**Background**

Owners and installers of pools, ponds, spas and irrigation systems need to shut off drains and low-pressure lines in 3-inch Schedule 40 PVC pipe. They want a slide gate valve that passes debris when open and can be serviced without cutting the pipe. It is used fully open or fully shut, normally with the pump off.

We make plastic pipe fittings. We have injection and insert moulding, extrusion, CNC machining, a press shop, plastic welding, bonding and leak testing. Suppliers cover rubber, castings, wire, bar, springs and fasteners.

**Goals**

- Open waterway of at least 76.4 mm, with nothing left in it.
- Shut off 30 psi (2.07 bar) from either side.
- Open or shut by one hand within five seconds, without tools, at 100 N or less with no pressure difference.
- Stay open or shut in any mounting position.
- Port seals replaceable with common hand tools while the pipe joints stay made.

**Constraints**

- Sockets to ASTM D2466 for solvent cement: entrance 89.31 mm, bottom 88.70 mm, each within 0.20 mm; depth at least 47.62 mm. The pipe is 88.9 mm outside.
- The housing passes a test at twice the working pressure without yielding, also with unanchored pipe ends.
- Neighbouring lines limit the width to 125 mm. Length is at most 150 mm and overall height, open, at most 360 mm.
- Mass at most 0.8 kg, since the pipe carries it.
- Outdoor use in fresh or normally chlorinated water. Full pressure is needed at 23 °C. Spa water reaches 40 °C, where a lower stated pressure is acceptable.
- 50,000 valves a year, at a factory cost of no more than US$8 each.

**Design reasoning**

**What the water and the hand ask for**

At 2.07 bar, a gate over an 81 mm port carries 0.207 × π/4 × 81² = 1,070 N, and twice that in the test. With greased friction near 0.2, sliding it under pressure takes about 215 N, plus up to 60 N for the seals. I design the pulling parts for 285 N. The 100 N limit applies with the pump off, so the seals alone must stay well under it.

**A sleeve over the port, and a thin rod out of it**

The gate could pass straight out through a flat gland, as in a knife gate. An 83 × 4.5 mm paddle then has 175 mm of sliding edge to seal against the outside. A 6 mm rod has 19 mm. I therefore draw the whole paddle up into a closed sleeve and let only the rod out.

The nose has a 46 mm radius and the waterway a 38.3 mm radius, so the paddle must rise 84.3 mm to clear it. The stroke is 86 mm. The valve stands 237.5 mm high shut and 323.5 mm open.

A screw would ease the pull, but with a 3 mm lead it needs 29 turns, which does not fit in five seconds. A rod fixed to a T-handle moves the paddle directly and costs fewer parts.

**Three clamped pieces and four corner bolts**

A one-piece housing would save bolts but bury the port seals. I clamp a centre body between two socket flanges.

Round flanges lose on width. The hub and its blend measure about 108 mm, and a 14.2 mm nut flange on each side makes 136 mm, over the 125 mm limit. Square plates put the bolts in the corners, on a 95 mm square, and the valve is 111 mm wide. One flange design serves both ends, so one tool makes both. Overall length is 133 mm.

The pipe cement settles PVC for the flanges. The body is PVC too, because its cap can then be cemented on; polypropylene would not take that cement.

**A hard seat for the thrust, soft lips for the water**

If the rubber carried the thrust, 1,070 N on a lip 1.6 mm wide would press it at about 2.7 MPa. That is too much for a soft seal, and it would drag. Instead the paddle moves 0.2 to 0.3 mm under pressure and lands on a ledge round the body's port. Centred, it overlaps the ledge by 1.0 mm at the narrowest point of each side, half of which is the paddle's edge radius; side play can take another 0.4 mm. That leaves 0.1 mm flat, before moulding tolerances; the overlap it needs has to be worked out.

Each port seal is a 65 Shore A thermoplastic elastomer ring. Its lip is pushed back 0.5 mm by the paddle, into a 0.6 mm relief in front of a ring on the flange. The seal's foot is also the gasket: 8.8 mm high when free, 7.7 mm when the plastic faces meet.

**A stiff paddle**

As a simply supported disc, a 4.5 mm plate sees about 1.25 × 0.207 × 40.5² / 4.5² = 21 MPa, and 42 MPa in the test. Polypropylene with 30% glass has about 80 MPa. With a modulus near 6,000 MPa it bows about 0.7 mm at first; how far it creeps has to be tested. PVC yields near 50 MPa and would bow about twice as far. The paddle is moulded round the rod's flattened, pierced end, so no pin or screw is needed.

**Flat sleeve walls under pressure**

The open valve fills its sleeve with water. A face 85 mm wide, and 5.4 mm thick where a groove clears the rod, sees about 0.207 × 85² / (4 × 5.4²) = 12.8 MPa at its middle, against a PVC design stress of 13.8 MPa. On a rough sum that margin is too thin, so the strain must be measured here as well. A 4 mm wall would see 23 MPa. A round channel along each edge of the slot removes the sharp corners where the walls bend.

The cap's skirt holds the sleeve from outside, and two tongues tie its faces together inside. The tongues also stop the rising paddle. At the other end, the handle's boss stops on the cap's neck.

**Sealing and guiding the rod**

Three bought EPDM O-rings sit in a 9.05 mm gland and are squeezed by about 20%. A small retainer keeps them from following the rod down. The neck and the retainer guide the rod in 6.2 mm holes.

**How 50,000 a year are made**

Injection moulding suits every plastic piece and the port seals at this volume.

- **Body:** two mould halves part on the paddle's plane, and a long side core forms the slot. The slot therefore widens toward the top by 0.5° a side. Pockets keep the frame from being a solid block.
- **Flange:** the socket's standard taper serves as draft.
- **Cap:** one stepped pin forms the gland and the rod hole, with no parting line across them.
- **Rod:** 304 stainless drawn bar, pressed flat and pierced at one end and threaded M6 at the other.
- **Handle:** PVC, moulded over a bought brass M6 insert.

Bolts and serrated flange nuts are standard M6 stainless.

**Putting it together**

1. Grease the O-rings, put them in the cap from below and press in the retainer.
2. Slide the greased paddle and rod into the body.
3. Pass the cap over the covered thread and cement it on.
4. Screw on the handle with thread lock, in a jig that sets its height and direction. Keep the thread lock inside the brass, away from the PVC.
5. Stretch a greased seal over each flange's ring and fit the flanges. Only the seals centre them until the bolts are in.
6. Tighten the bolts crosswise to 1.2 N m, until the faces meet.
7. Work the paddle, then test at 4.14 bar.

At that torque a bolt pulls about 1.2 / (0.2 × 0.006) = 1,000 N. The test pressure on the 93 mm recess asks about 700 N of each, before the gasket's squeeze. Whether the rest covers that squeeze as the PVC creeps has to be worked out.

**Check against the brief**

- **Waterway:** met as drawn, by 0.2 mm. It is 76.6 mm at its narrowest, and the open paddle stands 1.7 mm above it.
- **Shut-off from either side:** to be tested. The valve is symmetric. Under pressure the upstream lip keeps only 0.2 to 0.3 mm of its squeeze, and the water must press it on.
- **Hand force:** to be tested. I estimate 35 to 60 N greased. With dry lips it would be 110 to 150 N and miss the limit, so the lips need less squeeze or a slippery coat unless the grease proves to last.
- **Five seconds, no tools:** to be tested; it is one 86 mm push or pull.
- **Staying put:** to be tested. The moving parts weigh under 1 N, but line pressure pushes the rod out with 5.9 N; O-ring friction must hold both.
- **Port seals:** met only where the pipes can spring back about 8 mm a side, to let the body out past the lips. The four bolts take two 10 mm spanners. Stiffer lines miss it: does the buyer accept that, or want one end to slide back?
- **Sockets:** met as drawn. They measure 89.41 mm at the entrance and 88.60 mm at the bottom, and are 49 mm deep. The draft uses half the tolerance at each end, so moulded sockets must be gauged, and the waterway with them.
- **Test pressure:** to be tested. With free pipe ends and 6 mm flange plates, the skin of the hub's blend beside the upper bolts would see an estimated 60 MPa, over PVC's 50 MPa yield. Anchored pipes relieve it. The plates are therefore 9 mm thick, which gives about 60 × (6/9)² = 27 MPa and takes 50 mm bolts. At working pressure that leaves 13.3 MPa, so near the 13.8 MPa design stress that the strain must be measured on moulded flanges.
- **Width, length and height:** met, at 111, 133 and 323.5 mm.
- **Mass:** missed. The flanges weigh 0.45 kg, the body about 0.24 kg and the rest 0.20 kg: 0.89 kg in all. Thicker side walls and a deeper cap add a little more, so at least 90 g must come out of hubs and frame; whether their strength allows it has to be worked out.
- **Sun, chlorine and warm water:** to be tested. PVC keeps about 60% of its strength at 40 °C, so I would state 1.2 bar there.
- **Cost:** not costed. The shared flange, the direct rod and the moulded stops serve it.

The further weak spots all stay open:

- Bending in the sleeve's side walls is estimated at 19 MPa, above the design stress but below the 27.6 MPa long-term strength. They must be thickened to get under 13.8 MPa; how much has to be worked out.
- The cement at the tips of the cap's tongues has no clear margin, so the pressure test stays in production. Longer tongues would only move the peeling down, so the cap's skirt must grow thicker and reach past their tips, by as much as lasting burst tests ask.
- The O-rings sit under a cemented cap and cannot be changed. A leak there costs the whole middle of the valve: would that do for the buyer?
- Bolt heads bear on bare PVC at up to about 38 MPa, over the 27.6 MPa long-term strength, so washers must spread the load.
- PVC is brittle in the cold, so knocks in frost have to be tested.

**Open points**

The model that follows doesn't have the thicker side walls, the stronger cap joint, the washers or the lighter hubs and frame yet. Its release waits for:

- side walls, cap joint, washers and the strain measured on the flanges and sleeve, since a burst could hurt someone;
- the weight, and the buyer's answers on stiff lines and O-rings;
- the tests, the sums and the cost left open above.

design.py (build123d, millimetres) builds the pieces and their assembly, and ends with product, the parts list, where each made piece names the folder of its shop programs. Its other words: bodies: what moves as one, the first standing still; joins: how the copies of a body hold; joints: a tree, each at 0 in the pose drawn; holds_by: the pair that keeps a setting, or hand, or load; stops: copies that meet at the end of a range; order: each copy with the way it comes from, and how far; show: about six seconds of the product at work; yearly: how many are made in a year; spec: the ratings, loads, sizes and flows of such a product.

FILE: design.py
"""3-inch PVC slide gate valve with two solvent sockets, drawn shut."""
from math import radians, sqrt, tan

from build123d import *


DRAFT = 1
CORE_DRAFT = 0.5
STROKE = 86
RATED_BAR = 2.07  # 30 psi

# Frame and bolts. Heights are measured from the pipe's axis, depths from the paddle's middle plane.
FRAME = 111
FRAME_R = 8
FRAME_T = 20
BOLT_SQUARE = 95
BOLT_HOLE = 6.6
BOLT_D, BOLT_PITCH, BOLT_L, HEX_AF, BOLT_HEAD = 6, 1, 50, 10, 4  # ISO 4017, drawn up to 1.2 N m, until the faces meet
NUT_H, NUT_FLANGE_D, NUT_FLANGE_T = 6, 14.2, 1.1  # DIN 6923, drawn without its teeth

# Socket flange: 3-inch Schedule 40 socket to ASTM D2466, which asks for a depth of 47.62 and a waterway of 76.4 at least
SOCKET_MOUTH, SOCKET_BOTTOM, SOCKET_DEPTH, WATERWAY = 89.31, 88.7, 49, 76.6
SOCKET_EASE = 0.1  # of the standard's 0.20 tolerance, so that the core has its draft
LENGTH = 133
PLATE_T = 9
HUB_D, HUB_BLEND = 102, 2.5
EDGE_R = 0.8
EJECTOR_D, EJECTOR_DEPTH = 5, 0.2
RING_D, RING_END, RING_SLOPE = 85, 6, 1  # the ring that carries the seal and backs its lip
GROOVE_FLOOR = 13.3

# Body
SLEEVE_W, SLEEVE_T, SLEEVE_TOP = 93, 18, 149
PANEL_W, PANEL_H, PANEL_Z, PANEL_LINE, PANEL_RELIEF = 58, 19, 125, 1, 0.3
SPIGOT_W, SPIGOT_T = 92, 16  # the sleeve's top, cemented between the cap's skirt and tongues
RECESS_D, RECESS_FLOOR = 93, 5.6
SEAT_D, SEAT_BACK, SEAT_ROOT_D = 81, 3.2, 88  # the ledge round the port that takes the paddle's thrust
RIM, RIB, WEB, BOLT_BOSS_D, BRIDGE_W = 2.5, 3, 3, 14, 29  # cored pockets of the frame
SLOT_W, SLOT_R, SLOT_FLAT, SLOT_CROWN = 83.8, 0.7, 44, 0.3  # at the pipe's axis
CHANNEL_W, CHANNEL_T, CHANNEL_R = 6.4, 10.4, 3  # they round off the slot's corners in the sleeve, where pressure bends the walls most
NOSE_ROOM = 1.5  # under the shut paddle
PLAY = 0.25  # between moulded pieces that slide
GLUE_GAP = 0.1

# Cap
LID_W, LID_T, LID_H = 99, 21, 4.5
SKIRT_W, SKIRT_T, SKIRT_H = 97.5, 20, 6.5
NECK_D, NECK_H = 16, 9
TONGUE_W, TONGUE_T, TONGUE_H = 84, 7.6, 7.5  # two solid tongues tie the sleeve's faces together and stop the paddle
TONGUE_GAP, GAP_SLOPE = 12, 5  # between them, for the rod
GROOVE_W, GROOVE_H = 5.3, 3.5  # in their tip; its thin lips keep the cement from peeling
ORING_BORE, CORD, ORINGS = 5.8, 1.9, 3  # JIS B 2401 P6
GLAND_D, GLAND_L = 9.05, 7.5  # JIS B 2406, 2.5 for each O-ring; squeezes them by just under 20 %
ROD_HOLE = 6.2  # in neck and retainer, which guide the rod
RETAINER_D, RETAINER_H, RETAINER_GRIP = 11, 3.3, 0.09
WELL_D, WELL_DEPTH, WELL_Y = 1.6, 0.5, (RETAINER_D + ROD_HOLE) / 4  # sinks the scar of the retainer's gate
GLAND_Z = RETAINER_H + PLAY
NECK_TOP = SLEEVE_TOP + LID_H + NECK_H
SPIGOT_Z = SLEEVE_TOP - SKIRT_H - PLAY

# Paddle and rod
PADDLE_W, PADDLE_T, NOSE_R = 83, 4.5, 46
BEVEL, NOSE_LAND, PADDLE_EDGE_R = 4, 1, 0.5
PADDLE_TOP = SLEEVE_TOP - TONGUE_H - STROKE
ROD_D = 6
SPADE_L, SPADE_W, SPADE_T, SPADE_RUN, SPADE_HOLE = 13, 11.8, 2.4, 7.2, 5  # its flattened end, moulded into the paddle
THREAD_PITCH, THREAD_L, ENGAGED, TIP_CHAMFER = 1, 13, 11.5, 0.3  # M6
ROD_TOP = NECK_TOP + ENGAGED - PADDLE_TOP

# Port seal, drawn as moulded and fitted with silicone grease. Its lip bends back into the relief, where the water presses it on the paddle.
LIP_SQUEEZE, LIP_RELIEF = 0.5, 0.6
LIP_W, LIP_H = 1.6, 0.7
BODY_BEAD, FLANGE_BEAD, BEAD_W = 0.2, 0.9, 1.2  # together they squeeze the foot by 12 %
FOOT_TOP, FIN_W = 8.8, 2.2  # the slim fin keeps the gasket from pinching the slot
SEAL_GRIP, SEAL_PLAY = 0.1, 0.3  # a side: it is stretched over the flange's ring, and centres that in the recess

# Handle
HANDLE_SPAN, HANDLE_W, HANDLE_H = 73, 12, 19.5
BAR_T, ARCH_R, UNDER_R, BAR_EDGE_R = 6.5, 95, 135, 1.7
UNDER = HANDLE_H - BAR_T
TIP_Z = UNDER - UNDER_R + sqrt(UNDER_R**2 - (HANDLE_SPAN / 2) ** 2)
STEM_D, SWELL_D, SWELL_BLEND = 14.8, 19.5, 6
STEM_BLEND = 2  # under the bar
INSERT_D, INSERT_L = 7, 12.7  # knurled brass, moulded in

UP = (Align.CENTER, Align.CENTER, Align.MIN)


def lean(depth, angle=DRAFT):
    return depth * tan(radians(angle))


def bolt_places():
    return GridLocations(BOLT_SQUARE, BOLT_SQUARE, 2, 2)


def slot_section(z, crown):
    """The slot at height z, facing down, with the middle of each face standing out by crown."""
    grow = lean(z, CORE_DRAFT)
    x, y = SLOT_W / 2 + grow, PADDLE_T / 2 + PLAY + grow
    half = [(x, -y), (x, y), (SLOT_FLAT / 2, y + crown), (-SLOT_FLAT / 2, y + crown)]
    with BuildSketch(Plane((0, 0, z), x_dir=(1, 0, 0), z_dir=(0, 0, -1))) as section:
        Polygon(*half, *[(-u, -v) for u, v in half], align=None)
        fillet(vertices().group_by(Axis.X)[0] + vertices().group_by(Axis.X)[-1], SLOT_R + grow)
    return section.sketch


def make_channel():
    """The round channel along each edge of the slot, from the frame's top to the sleeve's mouth."""
    with BuildPart() as channel:
        with BuildSketch(Plane.XY.offset(FRAME / 2)):
            with Locations(((SLOT_W - CHANNEL_W) / 2 + lean(FRAME / 2, CORE_DRAFT), 0)):
                SlotOverall(CHANNEL_T, CHANNEL_W, rotation=90)
        extrude(amount=SLEEVE_TOP - FRAME / 2, taper=-CORE_DRAFT)
        fillet(edges().group_by(Axis.Z)[0], CHANNEL_R)
        mirror(about=Plane.YZ)
    return channel.part


def make_slot():
    """The room for paddle, rod and the cap's tongues, drafted toward the top. Its faces are crowned below the axis and hollow above,
    so that the paddle has the same play all round the port and the sleeve's walls stay thick."""
    floor_r, rod_floor = NOSE_R + NOSE_ROOM, PADDLE_TOP + SPADE_RUN / 2
    with BuildPart() as slot:
        extrude(slot_section(0, SLOT_CROWN), amount=floor_r + 1, taper=CORE_DRAFT)
        Cylinder(floor_r, SLEEVE_T, rotation=(90, 0, 0), mode=Mode.INTERSECT)
        extrude(slot_section(SLEEVE_TOP, -SLOT_CROWN), amount=SLEEVE_TOP, taper=CORE_DRAFT)
        with BuildSketch(Plane.XY.offset(rod_floor)):
            Circle(ROD_D / 2 + PLAY)
        extrude(amount=SLEEVE_TOP - rod_floor, taper=-CORE_DRAFT)
        add(make_channel())
        with BuildSketch(Plane.XY.offset(SLEEVE_TOP)):
            RectangleRounded(TONGUE_W + 2 * GLUE_GAP, TONGUE_T + 2 * GLUE_GAP, 0.5 + GLUE_GAP)
        extrude(amount=-TONGUE_H - GROOVE_H - PLAY, taper=CORE_DRAFT)
    return slot.part


def make_body():
    face = Plane.XZ.offset(FRAME_T / 2)
    with BuildPart() as body:
        # front half: sleeve and frame, drafted from the middle plane
        with BuildSketch(Plane.XZ):
            RectangleRounded(SLEEVE_W, SLEEVE_TOP, 2, align=(Align.CENTER, Align.MIN))
        extrude(amount=SLEEVE_T / 2, taper=DRAFT)
        fillet(faces().sort_by(Axis.Y)[0].edges(), 1)
        split(bisect_by=Plane.XY.offset(SPIGOT_Z), keep=Keep.BOTTOM)
        with BuildSketch(Plane.XZ):
            RectangleRounded(FRAME, FRAME, FRAME_R)
        extrude(amount=FRAME_T / 2, taper=DRAFT)
        chamfer(faces().sort_by(Axis.Y)[0].edges(), 0.2)
        shoulder = faces().filter_by_position(Axis.Z, FRAME / 2 - 0.15, FRAME / 2).sort_by(SortBy.AREA)[-1]
        fillet([e for e in shoulder.edges() if abs(e.center().X) < SLEEVE_W / 2 and -SLEEVE_T / 2 - 0.1 < e.center().Y < 0], EDGE_R)
        # port, seat and seal recess
        with BuildSketch():
            Polygon((0, 0), (SEAT_D / 2, 0), (SEAT_D / 2, -SEAT_BACK), (SEAT_ROOT_D / 2, -RECESS_FLOOR), (RECESS_D / 2, -RECESS_FLOOR),
                    (RECESS_D / 2 + lean(FRAME_T / 2 - RECESS_FLOOR), -FRAME_T / 2), (0, -FRAME_T / 2), align=None)
        revolve(axis=Axis.Y, mode=Mode.SUBTRACT)
        # pockets: deep round the slot, shallow over it
        with BuildSketch(mode=Mode.PRIVATE) as field:
            Rectangle(FRAME - 2 * RIM, FRAME - 2 * RIM)
            Circle(NOSE_R + NOSE_ROOM + RIM, mode=Mode.SUBTRACT)
            with bolt_places():
                Circle(BOLT_BOSS_D / 2, mode=Mode.SUBTRACT)
        with BuildSketch(face):
            add(field.sketch.faces().sort_by(SortBy.AREA)[-1])
            Rectangle(SLEEVE_W, FRAME, align=(Align.CENTER, Align.MIN), mode=Mode.SUBTRACT)
            fillet(vertices(), 1)
        extrude(amount=(WEB - FRAME_T) / 2, taper=DRAFT, mode=Mode.SUBTRACT)
        fillet(edges(Select.LAST).group_by(Axis.Y)[-1], 0.7)
        with BuildSketch(face):
            add(field.sketch.faces().sort_by(SortBy.AREA)[-1])
            Rectangle(SLEEVE_W - 2 * RIB, FRAME, align=(Align.CENTER, Align.MIN), mode=Mode.INTERSECT)
            Rectangle(BRIDGE_W, FRAME, mode=Mode.SUBTRACT)
            fillet(vertices(), 1)
        extrude(amount=-RIB, taper=DRAFT, mode=Mode.SUBTRACT)
        fillet(edges(Select.LAST).group_by(Axis.Y)[-1], 0.7)
        with BuildSketch(Plane.XZ):
            with bolt_places():
                Circle(BOLT_HOLE / 2)
        extrude(amount=FRAME_T / 2, taper=-CORE_DRAFT, mode=Mode.SUBTRACT)
        mirror(about=Plane.XZ)
        # raised border of the name panel
        with BuildSketch(Plane.XZ.offset(SLEEVE_T / 2)):
            with Locations((0, PANEL_Z)):
                Rectangle(PANEL_W, PANEL_H)
                Rectangle(PANEL_W - 2 * PANEL_LINE, PANEL_H - 2 * PANEL_LINE, mode=Mode.SUBTRACT)
        extrude(amount=PANEL_RELIEF)
        # spigot for the cap
        with BuildSketch(Plane.XY.offset(SLEEVE_TOP)):
            RectangleRounded(SPIGOT_W, SPIGOT_T, 1)
        extrude(amount=SPIGOT_Z - SLEEVE_TOP, taper=-DRAFT)
        chamfer(faces().sort_by(Axis.Z)[-1].edges(), 0.4)
        add(make_slot(), mode=Mode.SUBTRACT)
    return body.part


def make_flange():
    back, end = FRAME_T / 2, LENGTH / 2
    front, stop = back + PLATE_T, end - SOCKET_DEPTH
    with BuildPart() as flange:
        with BuildSketch(Plane.XY.offset(back)):
            RectangleRounded(FRAME, FRAME, FRAME_R)
        extrude(amount=PLATE_T, taper=DRAFT)
        fillet(faces().sort_by(Axis.Z)[-1].edges(), EDGE_R)
        with BuildSketch(Plane.XY.offset(end)):
            Circle(HUB_D / 2)
        extrude(amount=front - end, taper=-CORE_DRAFT)
        fillet(edges(Select.LAST).group_by(Axis.Z)[0], HUB_BLEND)
        # ring and groove for the seal
        with BuildSketch(Plane.XZ):
            Polygon((0, RING_END), (WATERWAY / 2 + 0.5, RING_END), (RING_D / 2 - lean(back - RING_END), RING_END + RING_SLOPE),
                    (RING_D / 2, back), (0, back), align=None)
        revolve(axis=Axis.Z)
        with BuildSketch(Plane.XY.offset(back)):
            Circle(RECESS_D / 2)
            Circle(RING_D / 2, mode=Mode.SUBTRACT)
        extrude(amount=GROOVE_FLOOR - back, mode=Mode.SUBTRACT)
        fillet(edges().filter_by_position(Axis.Z, GROOVE_FLOOR, GROOVE_FLOOR), 0.5)
        # socket, pipe stop and waterway
        with BuildSketch(Plane.XZ):
            Polygon((0, RING_END), (WATERWAY / 2 + lean(back - RING_END), RING_END), (WATERWAY / 2, back),
                    (WATERWAY / 2 + lean(stop - back), stop), ((SOCKET_BOTTOM - SOCKET_EASE) / 2, stop),
                    ((SOCKET_MOUTH + SOCKET_EASE) / 2, end), (0, end), align=None)
        revolve(axis=Axis.Z, mode=Mode.SUBTRACT)
        fillet(edges().filter_by_position(Axis.Z, stop, stop) + edges().group_by(Axis.Z)[-1], EDGE_R)
        with BuildSketch(Plane.XY.offset(end)):
            with PolarLocations((HUB_D + SOCKET_MOUTH) / 4, 4):
                Circle(EJECTOR_D / 2)
        extrude(amount=-EJECTOR_DEPTH, mode=Mode.SUBTRACT)
        with BuildSketch(Plane.XY.offset(back)):
            with bolt_places():
                Circle(BOLT_HOLE / 2)
        extrude(amount=PLATE_T, taper=-CORE_DRAFT, mode=Mode.SUBTRACT)
    return flange.part


def make_seal():
    """A squat lip that leans over the body's seat onto the paddle, and a foot with a bead and a fin, the gasket between body and flange."""
    bore, ring, rim = WATERWAY / 2, RING_D / 2 - SEAL_GRIP, RECESS_D / 2 - SEAL_PLAY
    tip, crest = PADDLE_T / 2 - LIP_SQUEEZE, GROOVE_FLOOR + FLANGE_BEAD
    outer = rim - SEAL_PLAY
    middle, inner = outer - BEAD_W / 2, outer - BEAD_W
    with BuildPart() as seal:
        with BuildSketch(Plane.XZ):
            with BuildLine():
                wiper = ThreePointArc((bore, tip + LIP_H), (bore + LIP_W / 2, tip), (bore + LIP_W, tip + LIP_H))
                bead = ThreePointArc((inner, RECESS_FLOOR), (middle, RECESS_FLOOR - BODY_BEAD), (outer, RECESS_FLOOR))
                fin = ThreePointArc((outer, crest - BEAD_W / 2), (middle, crest), (inner, crest - BEAD_W / 2))
                Polyline(wiper @ 1, (SEAT_D / 2 - SEAL_PLAY, SEAT_BACK + 0.1), (SEAT_ROOT_D / 2, RECESS_FLOOR), bead @ 0)
                Polyline(bead @ 1, (rim, RECESS_FLOOR), (rim, FOOT_TOP), fin @ 0)
                Polyline(fin @ 1, (rim - FIN_W, FOOT_TOP), (ring, FOOT_TOP), (ring, RING_END + RING_SLOPE), (bore, RING_END - LIP_RELIEF), wiper @ 0)
            make_face()
        revolve(axis=Axis.Z)
    return seal.part


def make_rod():
    """Its origin is where it leaves the paddle."""
    with BuildPart() as rod:
        with BuildSketch():
            Rectangle(SPADE_W, SPADE_T)
        with BuildSketch(Plane.XY.offset(SPADE_RUN)):
            Circle(ROD_D / 2)
        loft()
        with BuildSketch(Plane.XY.offset(SPADE_RUN)):
            Circle(ROD_D / 2)
        extrude(amount=ROD_TOP - SPADE_RUN)
        chamfer(edges().sort_by(Axis.Z)[-1], TIP_CHAMFER)
        with BuildSketch(Plane.XZ):
            with Locations((0, -SPADE_L / 2)):
                Rectangle(SPADE_W, SPADE_L)
                Circle(SPADE_HOLE / 2, mode=Mode.SUBTRACT)
        extrude(amount=SPADE_T / 2, both=True)
    return rod.part


def make_paddle():
    """Its origin is the middle of its top edge."""
    with BuildPart() as paddle:
        with BuildSketch(Plane.YZ):
            SlotOverall(PADDLE_TOP + NOSE_R + PADDLE_T, PADDLE_T, rotation=90, align=(Align.MAX, Align.CENTER))
        extrude(amount=PADDLE_W / 2, both=True)
        fillet(edges().group_by(Axis.X)[0] + edges().group_by(Axis.X)[-1], PADDLE_EDGE_R)
        # bevelled nose, about the pipe's axis
        with BuildSketch(Plane.XY.offset(-PADDLE_TOP)):
            with BuildLine():
                Polyline((2 * NOSE_R, 0), (2 * NOSE_R, PADDLE_T / 2), (NOSE_R - BEVEL, PADDLE_T / 2), (NOSE_R, NOSE_LAND / 2), (NOSE_R, 0))
                mirror(about=Plane.XZ)
            make_face()
        revolve(axis=Axis((0, 0, -PADDLE_TOP), (0, 1, 0)), revolution_arc=180, mode=Mode.SUBTRACT)
        add(make_rod(), mode=Mode.SUBTRACT)
    return paddle.part


def make_cap():
    top = LID_H + NECK_H
    with BuildPart() as cap:
        with BuildSketch():
            RectangleRounded(LID_W, LID_T, 1)
        extrude(amount=LID_H, taper=DRAFT)
        with BuildSketch(Plane.XY.offset(LID_H)):
            Circle(NECK_D / 2)
        extrude(amount=NECK_H, taper=DRAFT)
        fillet(edges().filter_by_position(Axis.Z, LID_H, LID_H) + edges().group_by(Axis.Z)[-1], 0.5)
        # skirt round the sleeve's spigot
        with BuildSketch():
            RectangleRounded(SKIRT_W, SKIRT_T, 1.5)
        extrude(amount=-SKIRT_H, taper=DRAFT)
        fillet(edges().group_by(Axis.Z)[0], EDGE_R)
        with BuildSketch():
            RectangleRounded(SPIGOT_W + 2 * GLUE_GAP, SPIGOT_T + 2 * GLUE_GAP, 1 + GLUE_GAP)
        extrude(amount=-SKIRT_H, taper=-DRAFT, mode=Mode.SUBTRACT)
        # tongues that fill the slot's mouth on both sides of the rod, with a round groove along their tip
        with BuildSketch():
            RectangleRounded(TONGUE_W, TONGUE_T, 0.5)
        extrude(amount=-TONGUE_H - GROOVE_H, taper=CORE_DRAFT)
        with BuildSketch(Plane.YZ):
            with Locations((0, -TONGUE_H)):
                SlotOverall(3 * GROOVE_H, GROOVE_W, rotation=90, align=(Align.MAX, Align.CENTER))
        extrude(amount=TONGUE_W / 2, both=True, mode=Mode.SUBTRACT)
        with BuildSketch(Plane.XZ):
            Trapezoid(TONGUE_GAP + 2 * lean(TONGUE_H + GROOVE_H, GAP_SLOPE), TONGUE_H + GROOVE_H, 90 - GAP_SLOPE, align=(Align.CENTER, Align.MAX))
        extrude(amount=TONGUE_T / 2 + 1, both=True, mode=Mode.SUBTRACT)
        # retainer's seat, lead-in, gland and rod hole
        with BuildSketch(Plane.XZ):
            seat, gland = (RETAINER_D - RETAINER_GRIP) / 2, GLAND_D / 2
            roof, ease = GLAND_Z + GLAND_L, lean(GLAND_L / 2, CORE_DRAFT)
            Polygon((0, 0), (seat + lean(GLAND_Z, CORE_DRAFT), 0), (seat, GLAND_Z), (gland + 0.3, GLAND_Z), (gland + ease, GLAND_Z + 0.6),
                    (gland - ease, roof), (ROD_HOLE / 2 + lean(top - roof, CORE_DRAFT), roof), (ROD_HOLE / 2, top), (0, top), align=None)
        revolve(axis=Axis.Z, mode=Mode.SUBTRACT)
    return cap.part


def make_retainer():
    """Pressed in dry behind the O-rings; the sleeve's top then shuts it in."""
    with BuildPart() as retainer:
        Cylinder(RETAINER_D / 2, RETAINER_H, align=UP)
        chamfer(edges().filter_by(GeomType.CIRCLE), 0.3)
        Hole(ROD_HOLE / 2)
        with BuildSketch():
            with Locations((0, WELL_Y)):
                Circle(WELL_D / 2)
        extrude(amount=WELL_DEPTH, taper=10, mode=Mode.SUBTRACT)
    return retainer.part


def make_handle():
    with BuildPart() as handle:
        # bar that swells round the stem, cut to its arch
        with BuildSketch(Plane.XY.offset(TIP_Z - 1)):
            Rectangle(HANDLE_SPAN, HANDLE_W)
            Circle(SWELL_D / 2)
            fillet(vertices().filter_by_position(Axis.X, -SWELL_D, SWELL_D), SWELL_BLEND)
            fillet(vertices().group_by(Axis.X)[0] + vertices().group_by(Axis.X)[-1], 2)
        extrude(amount=HANDLE_H, taper=DRAFT)
        with BuildSketch(Plane.XZ):
            with Locations((0, HANDLE_H - ARCH_R)):
                Circle(ARCH_R)
            with Locations((0, UNDER - UNDER_R)):
                Circle(UNDER_R, mode=Mode.SUBTRACT)
        extrude(amount=SWELL_D, both=True, mode=Mode.INTERSECT)
        fillet(faces().sort_by(Axis.Z)[-1].edges(), BAR_EDGE_R)
        with BuildSketch(Plane.XY.offset(UNDER + 1)):
            Circle(STEM_D / 2)
        extrude(amount=-UNDER - 1, taper=DRAFT)
        fillet(edges(Select.LAST).filter_by_position(Axis.Z, UNDER - 1, UNDER + 0.1), STEM_BLEND)
        chamfer(edges().sort_by(Axis.Z)[0], 0.4)
        # room of the insert
        Cylinder(INSERT_D / 2, INSERT_L, align=UP, mode=Mode.SUBTRACT)
    return handle.part


def make_insert():
    with BuildPart() as insert:
        with BuildSketch():
            Circle(INSERT_D / 2)
            Circle(ROD_D / 2, mode=Mode.SUBTRACT)
        extrude(amount=-INSERT_L)
    return insert.part


def make_oring():
    with BuildPart() as oring:
        Torus((ORING_BORE + CORD) / 2, CORD / 2)
    return oring.part


def make_hexagon(height):
    with BuildPart() as hexagon:
        with BuildSketch():
            RegularPolygon(HEX_AF / 2, 6, major_radius=False, rotation=30)
        extrude(amount=height)
        Cone(HEX_AF / 2 + height / tan(radians(30)), HEX_AF / 2, height, align=UP, mode=Mode.INTERSECT)
    return hexagon.part


def make_bolt():
    with BuildPart() as bolt:
        add(make_hexagon(BOLT_HEAD))
        with BuildSketch():
            Circle(BOLT_D / 2)
        extrude(amount=-BOLT_L)
        chamfer(edges().sort_by(Axis.Z)[0], 0.6)
    return bolt.part


def make_nut():
    with BuildPart() as nut:
        add(make_hexagon(NUT_H))
        Cylinder(NUT_FLANGE_D / 2, NUT_FLANGE_T, align=UP)
        with Locations((0, 0, NUT_FLANGE_T)):
            Cone(NUT_FLANGE_D / 2, HEX_AF / 2 - 0.1, NUT_FLANGE_T, align=UP)
        Hole(BOLT_D / 2)
    return nut.part


AXIS_Z = FRAME / 2
GRIP = FRAME_T / 2 + PLATE_T

if __name__ == "__main__":
    centre = Pos(0, 0, AXIS_Z)
    front, rear = centre * Rot(90, 0, 0), centre * Rot(-90, 0, 0)
    gland = SLEEVE_TOP + GLAND_Z + GLAND_L
    flange, seal, oring, bolt, nut = make_flange(), make_seal(), make_oring(), make_bolt(), make_nut()
    assembly = Compound(children=[
        centre * make_body(),  # Body-1
        *[side * flange for side in (front, rear)],  # Socket flange
        *[side * seal for side in (front, rear)],  # Port seal
        centre * Pos(0, 0, PADDLE_TOP) * make_paddle(),  # Paddle-1
        centre * Pos(0, 0, PADDLE_TOP) * make_rod(),  # Rod-1
        centre * Pos(0, 0, SLEEVE_TOP) * make_cap(),  # Cap-1
        *[centre * Pos(0, 0, gland - (i + 0.5) * GLAND_L / ORINGS) * oring for i in range(ORINGS)],  # O-ring
        centre * Pos(0, 0, SLEEVE_TOP + PLAY) * make_retainer(),  # Retainer-1
        centre * Pos(0, 0, NECK_TOP) * make_handle(),  # Handle-1
        centre * Pos(0, 0, NECK_TOP) * Rot(180, 0, 0) * make_insert(),  # Handle insert-1
        *[front * place * Pos(0, 0, GRIP) * bolt for place in bolt_places()],  # Bolt
        *[rear * place * Pos(0, 0, GRIP) * nut for place in bolt_places()],  # Nut
    ])

product = {
    "name": "3-inch PVC slide gate valve",
    "yearly": 50000,

    "pieces": {
        "Body": {"folder": "body", "material": "PVC", "finish": "white plastic"},
        "Socket flange": {"folder": "socket_flange", "material": "PVC", "finish": "white plastic"},
        "Port seal": {"folder": "port_seal", "material": "TPE", "finish": "black rubber"},  # TPV of 65 Shore A
        "Paddle": {"folder": "paddle", "material": "PP-GF30", "finish": "black plastic"},
        "Rod": {"folder": "rod", "material": "stainless steel 304", "finish": "stainless steel",
                "threads": [{"male": True, "d": ROD_D, "pitch": THREAD_PITCH, "from": [0, 0, ROD_TOP - THREAD_L], "to": [0, 0, ROD_TOP]}]},
        "Cap": {"folder": "cap", "material": "PVC", "finish": "white plastic"},
        "Retainer": {"folder": "retainer", "material": "PVC", "finish": "white plastic"},
        "Handle": {"folder": "handle", "material": "PVC", "finish": "white plastic"},
        "Handle insert": {"bought": f"INSERT M{ROD_D}x{INSERT_L}", "finish": "brass"},
        "O-ring": {"bought": f"ORING {ORING_BORE}x{CORD}", "material": "rubber EPDM", "finish": "black rubber"},
        "Bolt": {"bought": f"ISO4017 M{BOLT_D}x{BOLT_L}", "material": "stainless steel 304", "finish": "stainless steel"},
        "Nut": {"bought": f"serrated flange nut M{BOLT_D}, stainless A2, DIN 6923", "material": "stainless steel 304", "finish": "stainless steel", "grams": 3.8,
                "threads": [{"male": False, "d": BOLT_D, "pitch": BOLT_PITCH, "from": [0, 0, 0], "to": [0, 0, NUT_H]}]},
    },
    "bodies": {"housing": ["Body-1"], "gate": ["Paddle-1", "Rod-1", "Handle-1", "Handle insert-1"]},
    "joins": [["Paddle-1", "Rod-1", "overmould"],
              ["Cap-1", "Body-1", "glue"],  # PVC solvent cement
              ["Retainer-1", "Cap-1", "press"],
              ["Handle-1", "Handle insert-1", "overmould"],
              ["Handle insert-1", "Rod-1", "glue"]],  # high-strength thread lock
    "joints": [{"name": "lift", "type": "slide", "on": "housing", "moves": "gate", "at": [0, 0, AXIS_Z + NECK_TOP], "axis": [0, 0, 1],
                "range": [0, STROKE], "holds_by": ["O-ring-1", "Rod-1"]}],  # all three greased O-rings hold it, and short of full lift both lips too
    "stops": [{"joint": "lift", "at": 0, "between": ["Handle-1", "Cap-1"]},
              {"joint": "lift", "at": STROKE, "between": ["Paddle-1", "Cap-1"]}],
    "order": [
        {"group": "gate", "steps": [{"put": ["Rod-1"]},
                                    {"put": ["Paddle-1"], "from": [0, 0, -1], "travel": 15}]},  # moulded round the rod's spade, not slid on
        {"group": "bonnet", "steps": [{"put": ["Cap-1"]},
                                      *[{"put": [f"O-ring-{i + 1}"], "from": [0, 0, -1], "travel": 20} for i in range(ORINGS)],
                                      {"put": ["Retainer-1"], "from": [0, 0, -1], "travel": 15}]},
        {"group": "front end", "steps": [{"put": ["Socket flange-1"]}, {"put": ["Port seal-1"], "from": [0, 1, 0], "travel": 20}]},
        {"group": "rear end", "steps": [{"put": ["Socket flange-2"]}, {"put": ["Port seal-2"], "from": [0, -1, 0], "travel": 20}]},
        {"group": "grip", "steps": [{"put": ["Handle insert-1"]}, {"put": ["Handle-1"], "from": [0, 0, 1], "travel": 15}]},
        {"put": ["Body-1"]},
        {"put": ["@gate"], "from": [0, 0, 1], "travel": 200},  # paddle, rod, O-rings and port seals carry silicone grease
        {"put": ["@bonnet"], "from": [0, 0, 1], "travel": 35},
        {"put": ["@grip"], "from": [0, 0, 1], "travel": 20},  # screwed on in a jig that sets its height and holds the bar along the cap until the thread lock sets
        {"put": ["@front end"], "from": [0, -1, 0], "travel": 20},
        {"put": ["@rear end"], "from": [0, 1, 0], "travel": 20},
        {"put": [f"Bolt-{i + 1}" for i in range(4)], "from": [0, -1, 0], "travel": 90},
        {"put": [f"Nut-{i + 1}" for i in range(4)], "from": [0, 1, 0], "travel": 55},
    ],
    "show": [{"move": {"lift": STROKE}, "seconds": 2}, {"move": {"lift": STROKE}, "seconds": 1.5},
             {"move": {"lift": 0}, "seconds": 2}, {"move": {"lift": 0}, "seconds": 0.5}],
    "spec": {
        "size": [FRAME, LENGTH, AXIS_Z + NECK_TOP + HANDLE_H],
        "grams": 890,
        "work": [{"drive": "lift", "by": "hand", "out": "lift", "travel": STROKE}],
        # the proof pressure, and the pull that opens the valve against its rated pressure
        "loads": [*[{"in": copy, "bar": 2 * RATED_BAR} for copy in ("Body-1", "Socket flange-1", "Cap-1", "Paddle-1")], {"joint": "lift", "newtons": 285}],
        "flows": [{"of": "water", "bar": RATED_BAR, "in": [0, 5 - LENGTH / 2, AXIS_Z], "out": [0, LENGTH / 2 - 5, AXIS_Z],
                   "open": {"lift": STROKE}, "shut": {"lift": 0}, "bore": 76.4}],
    },
}
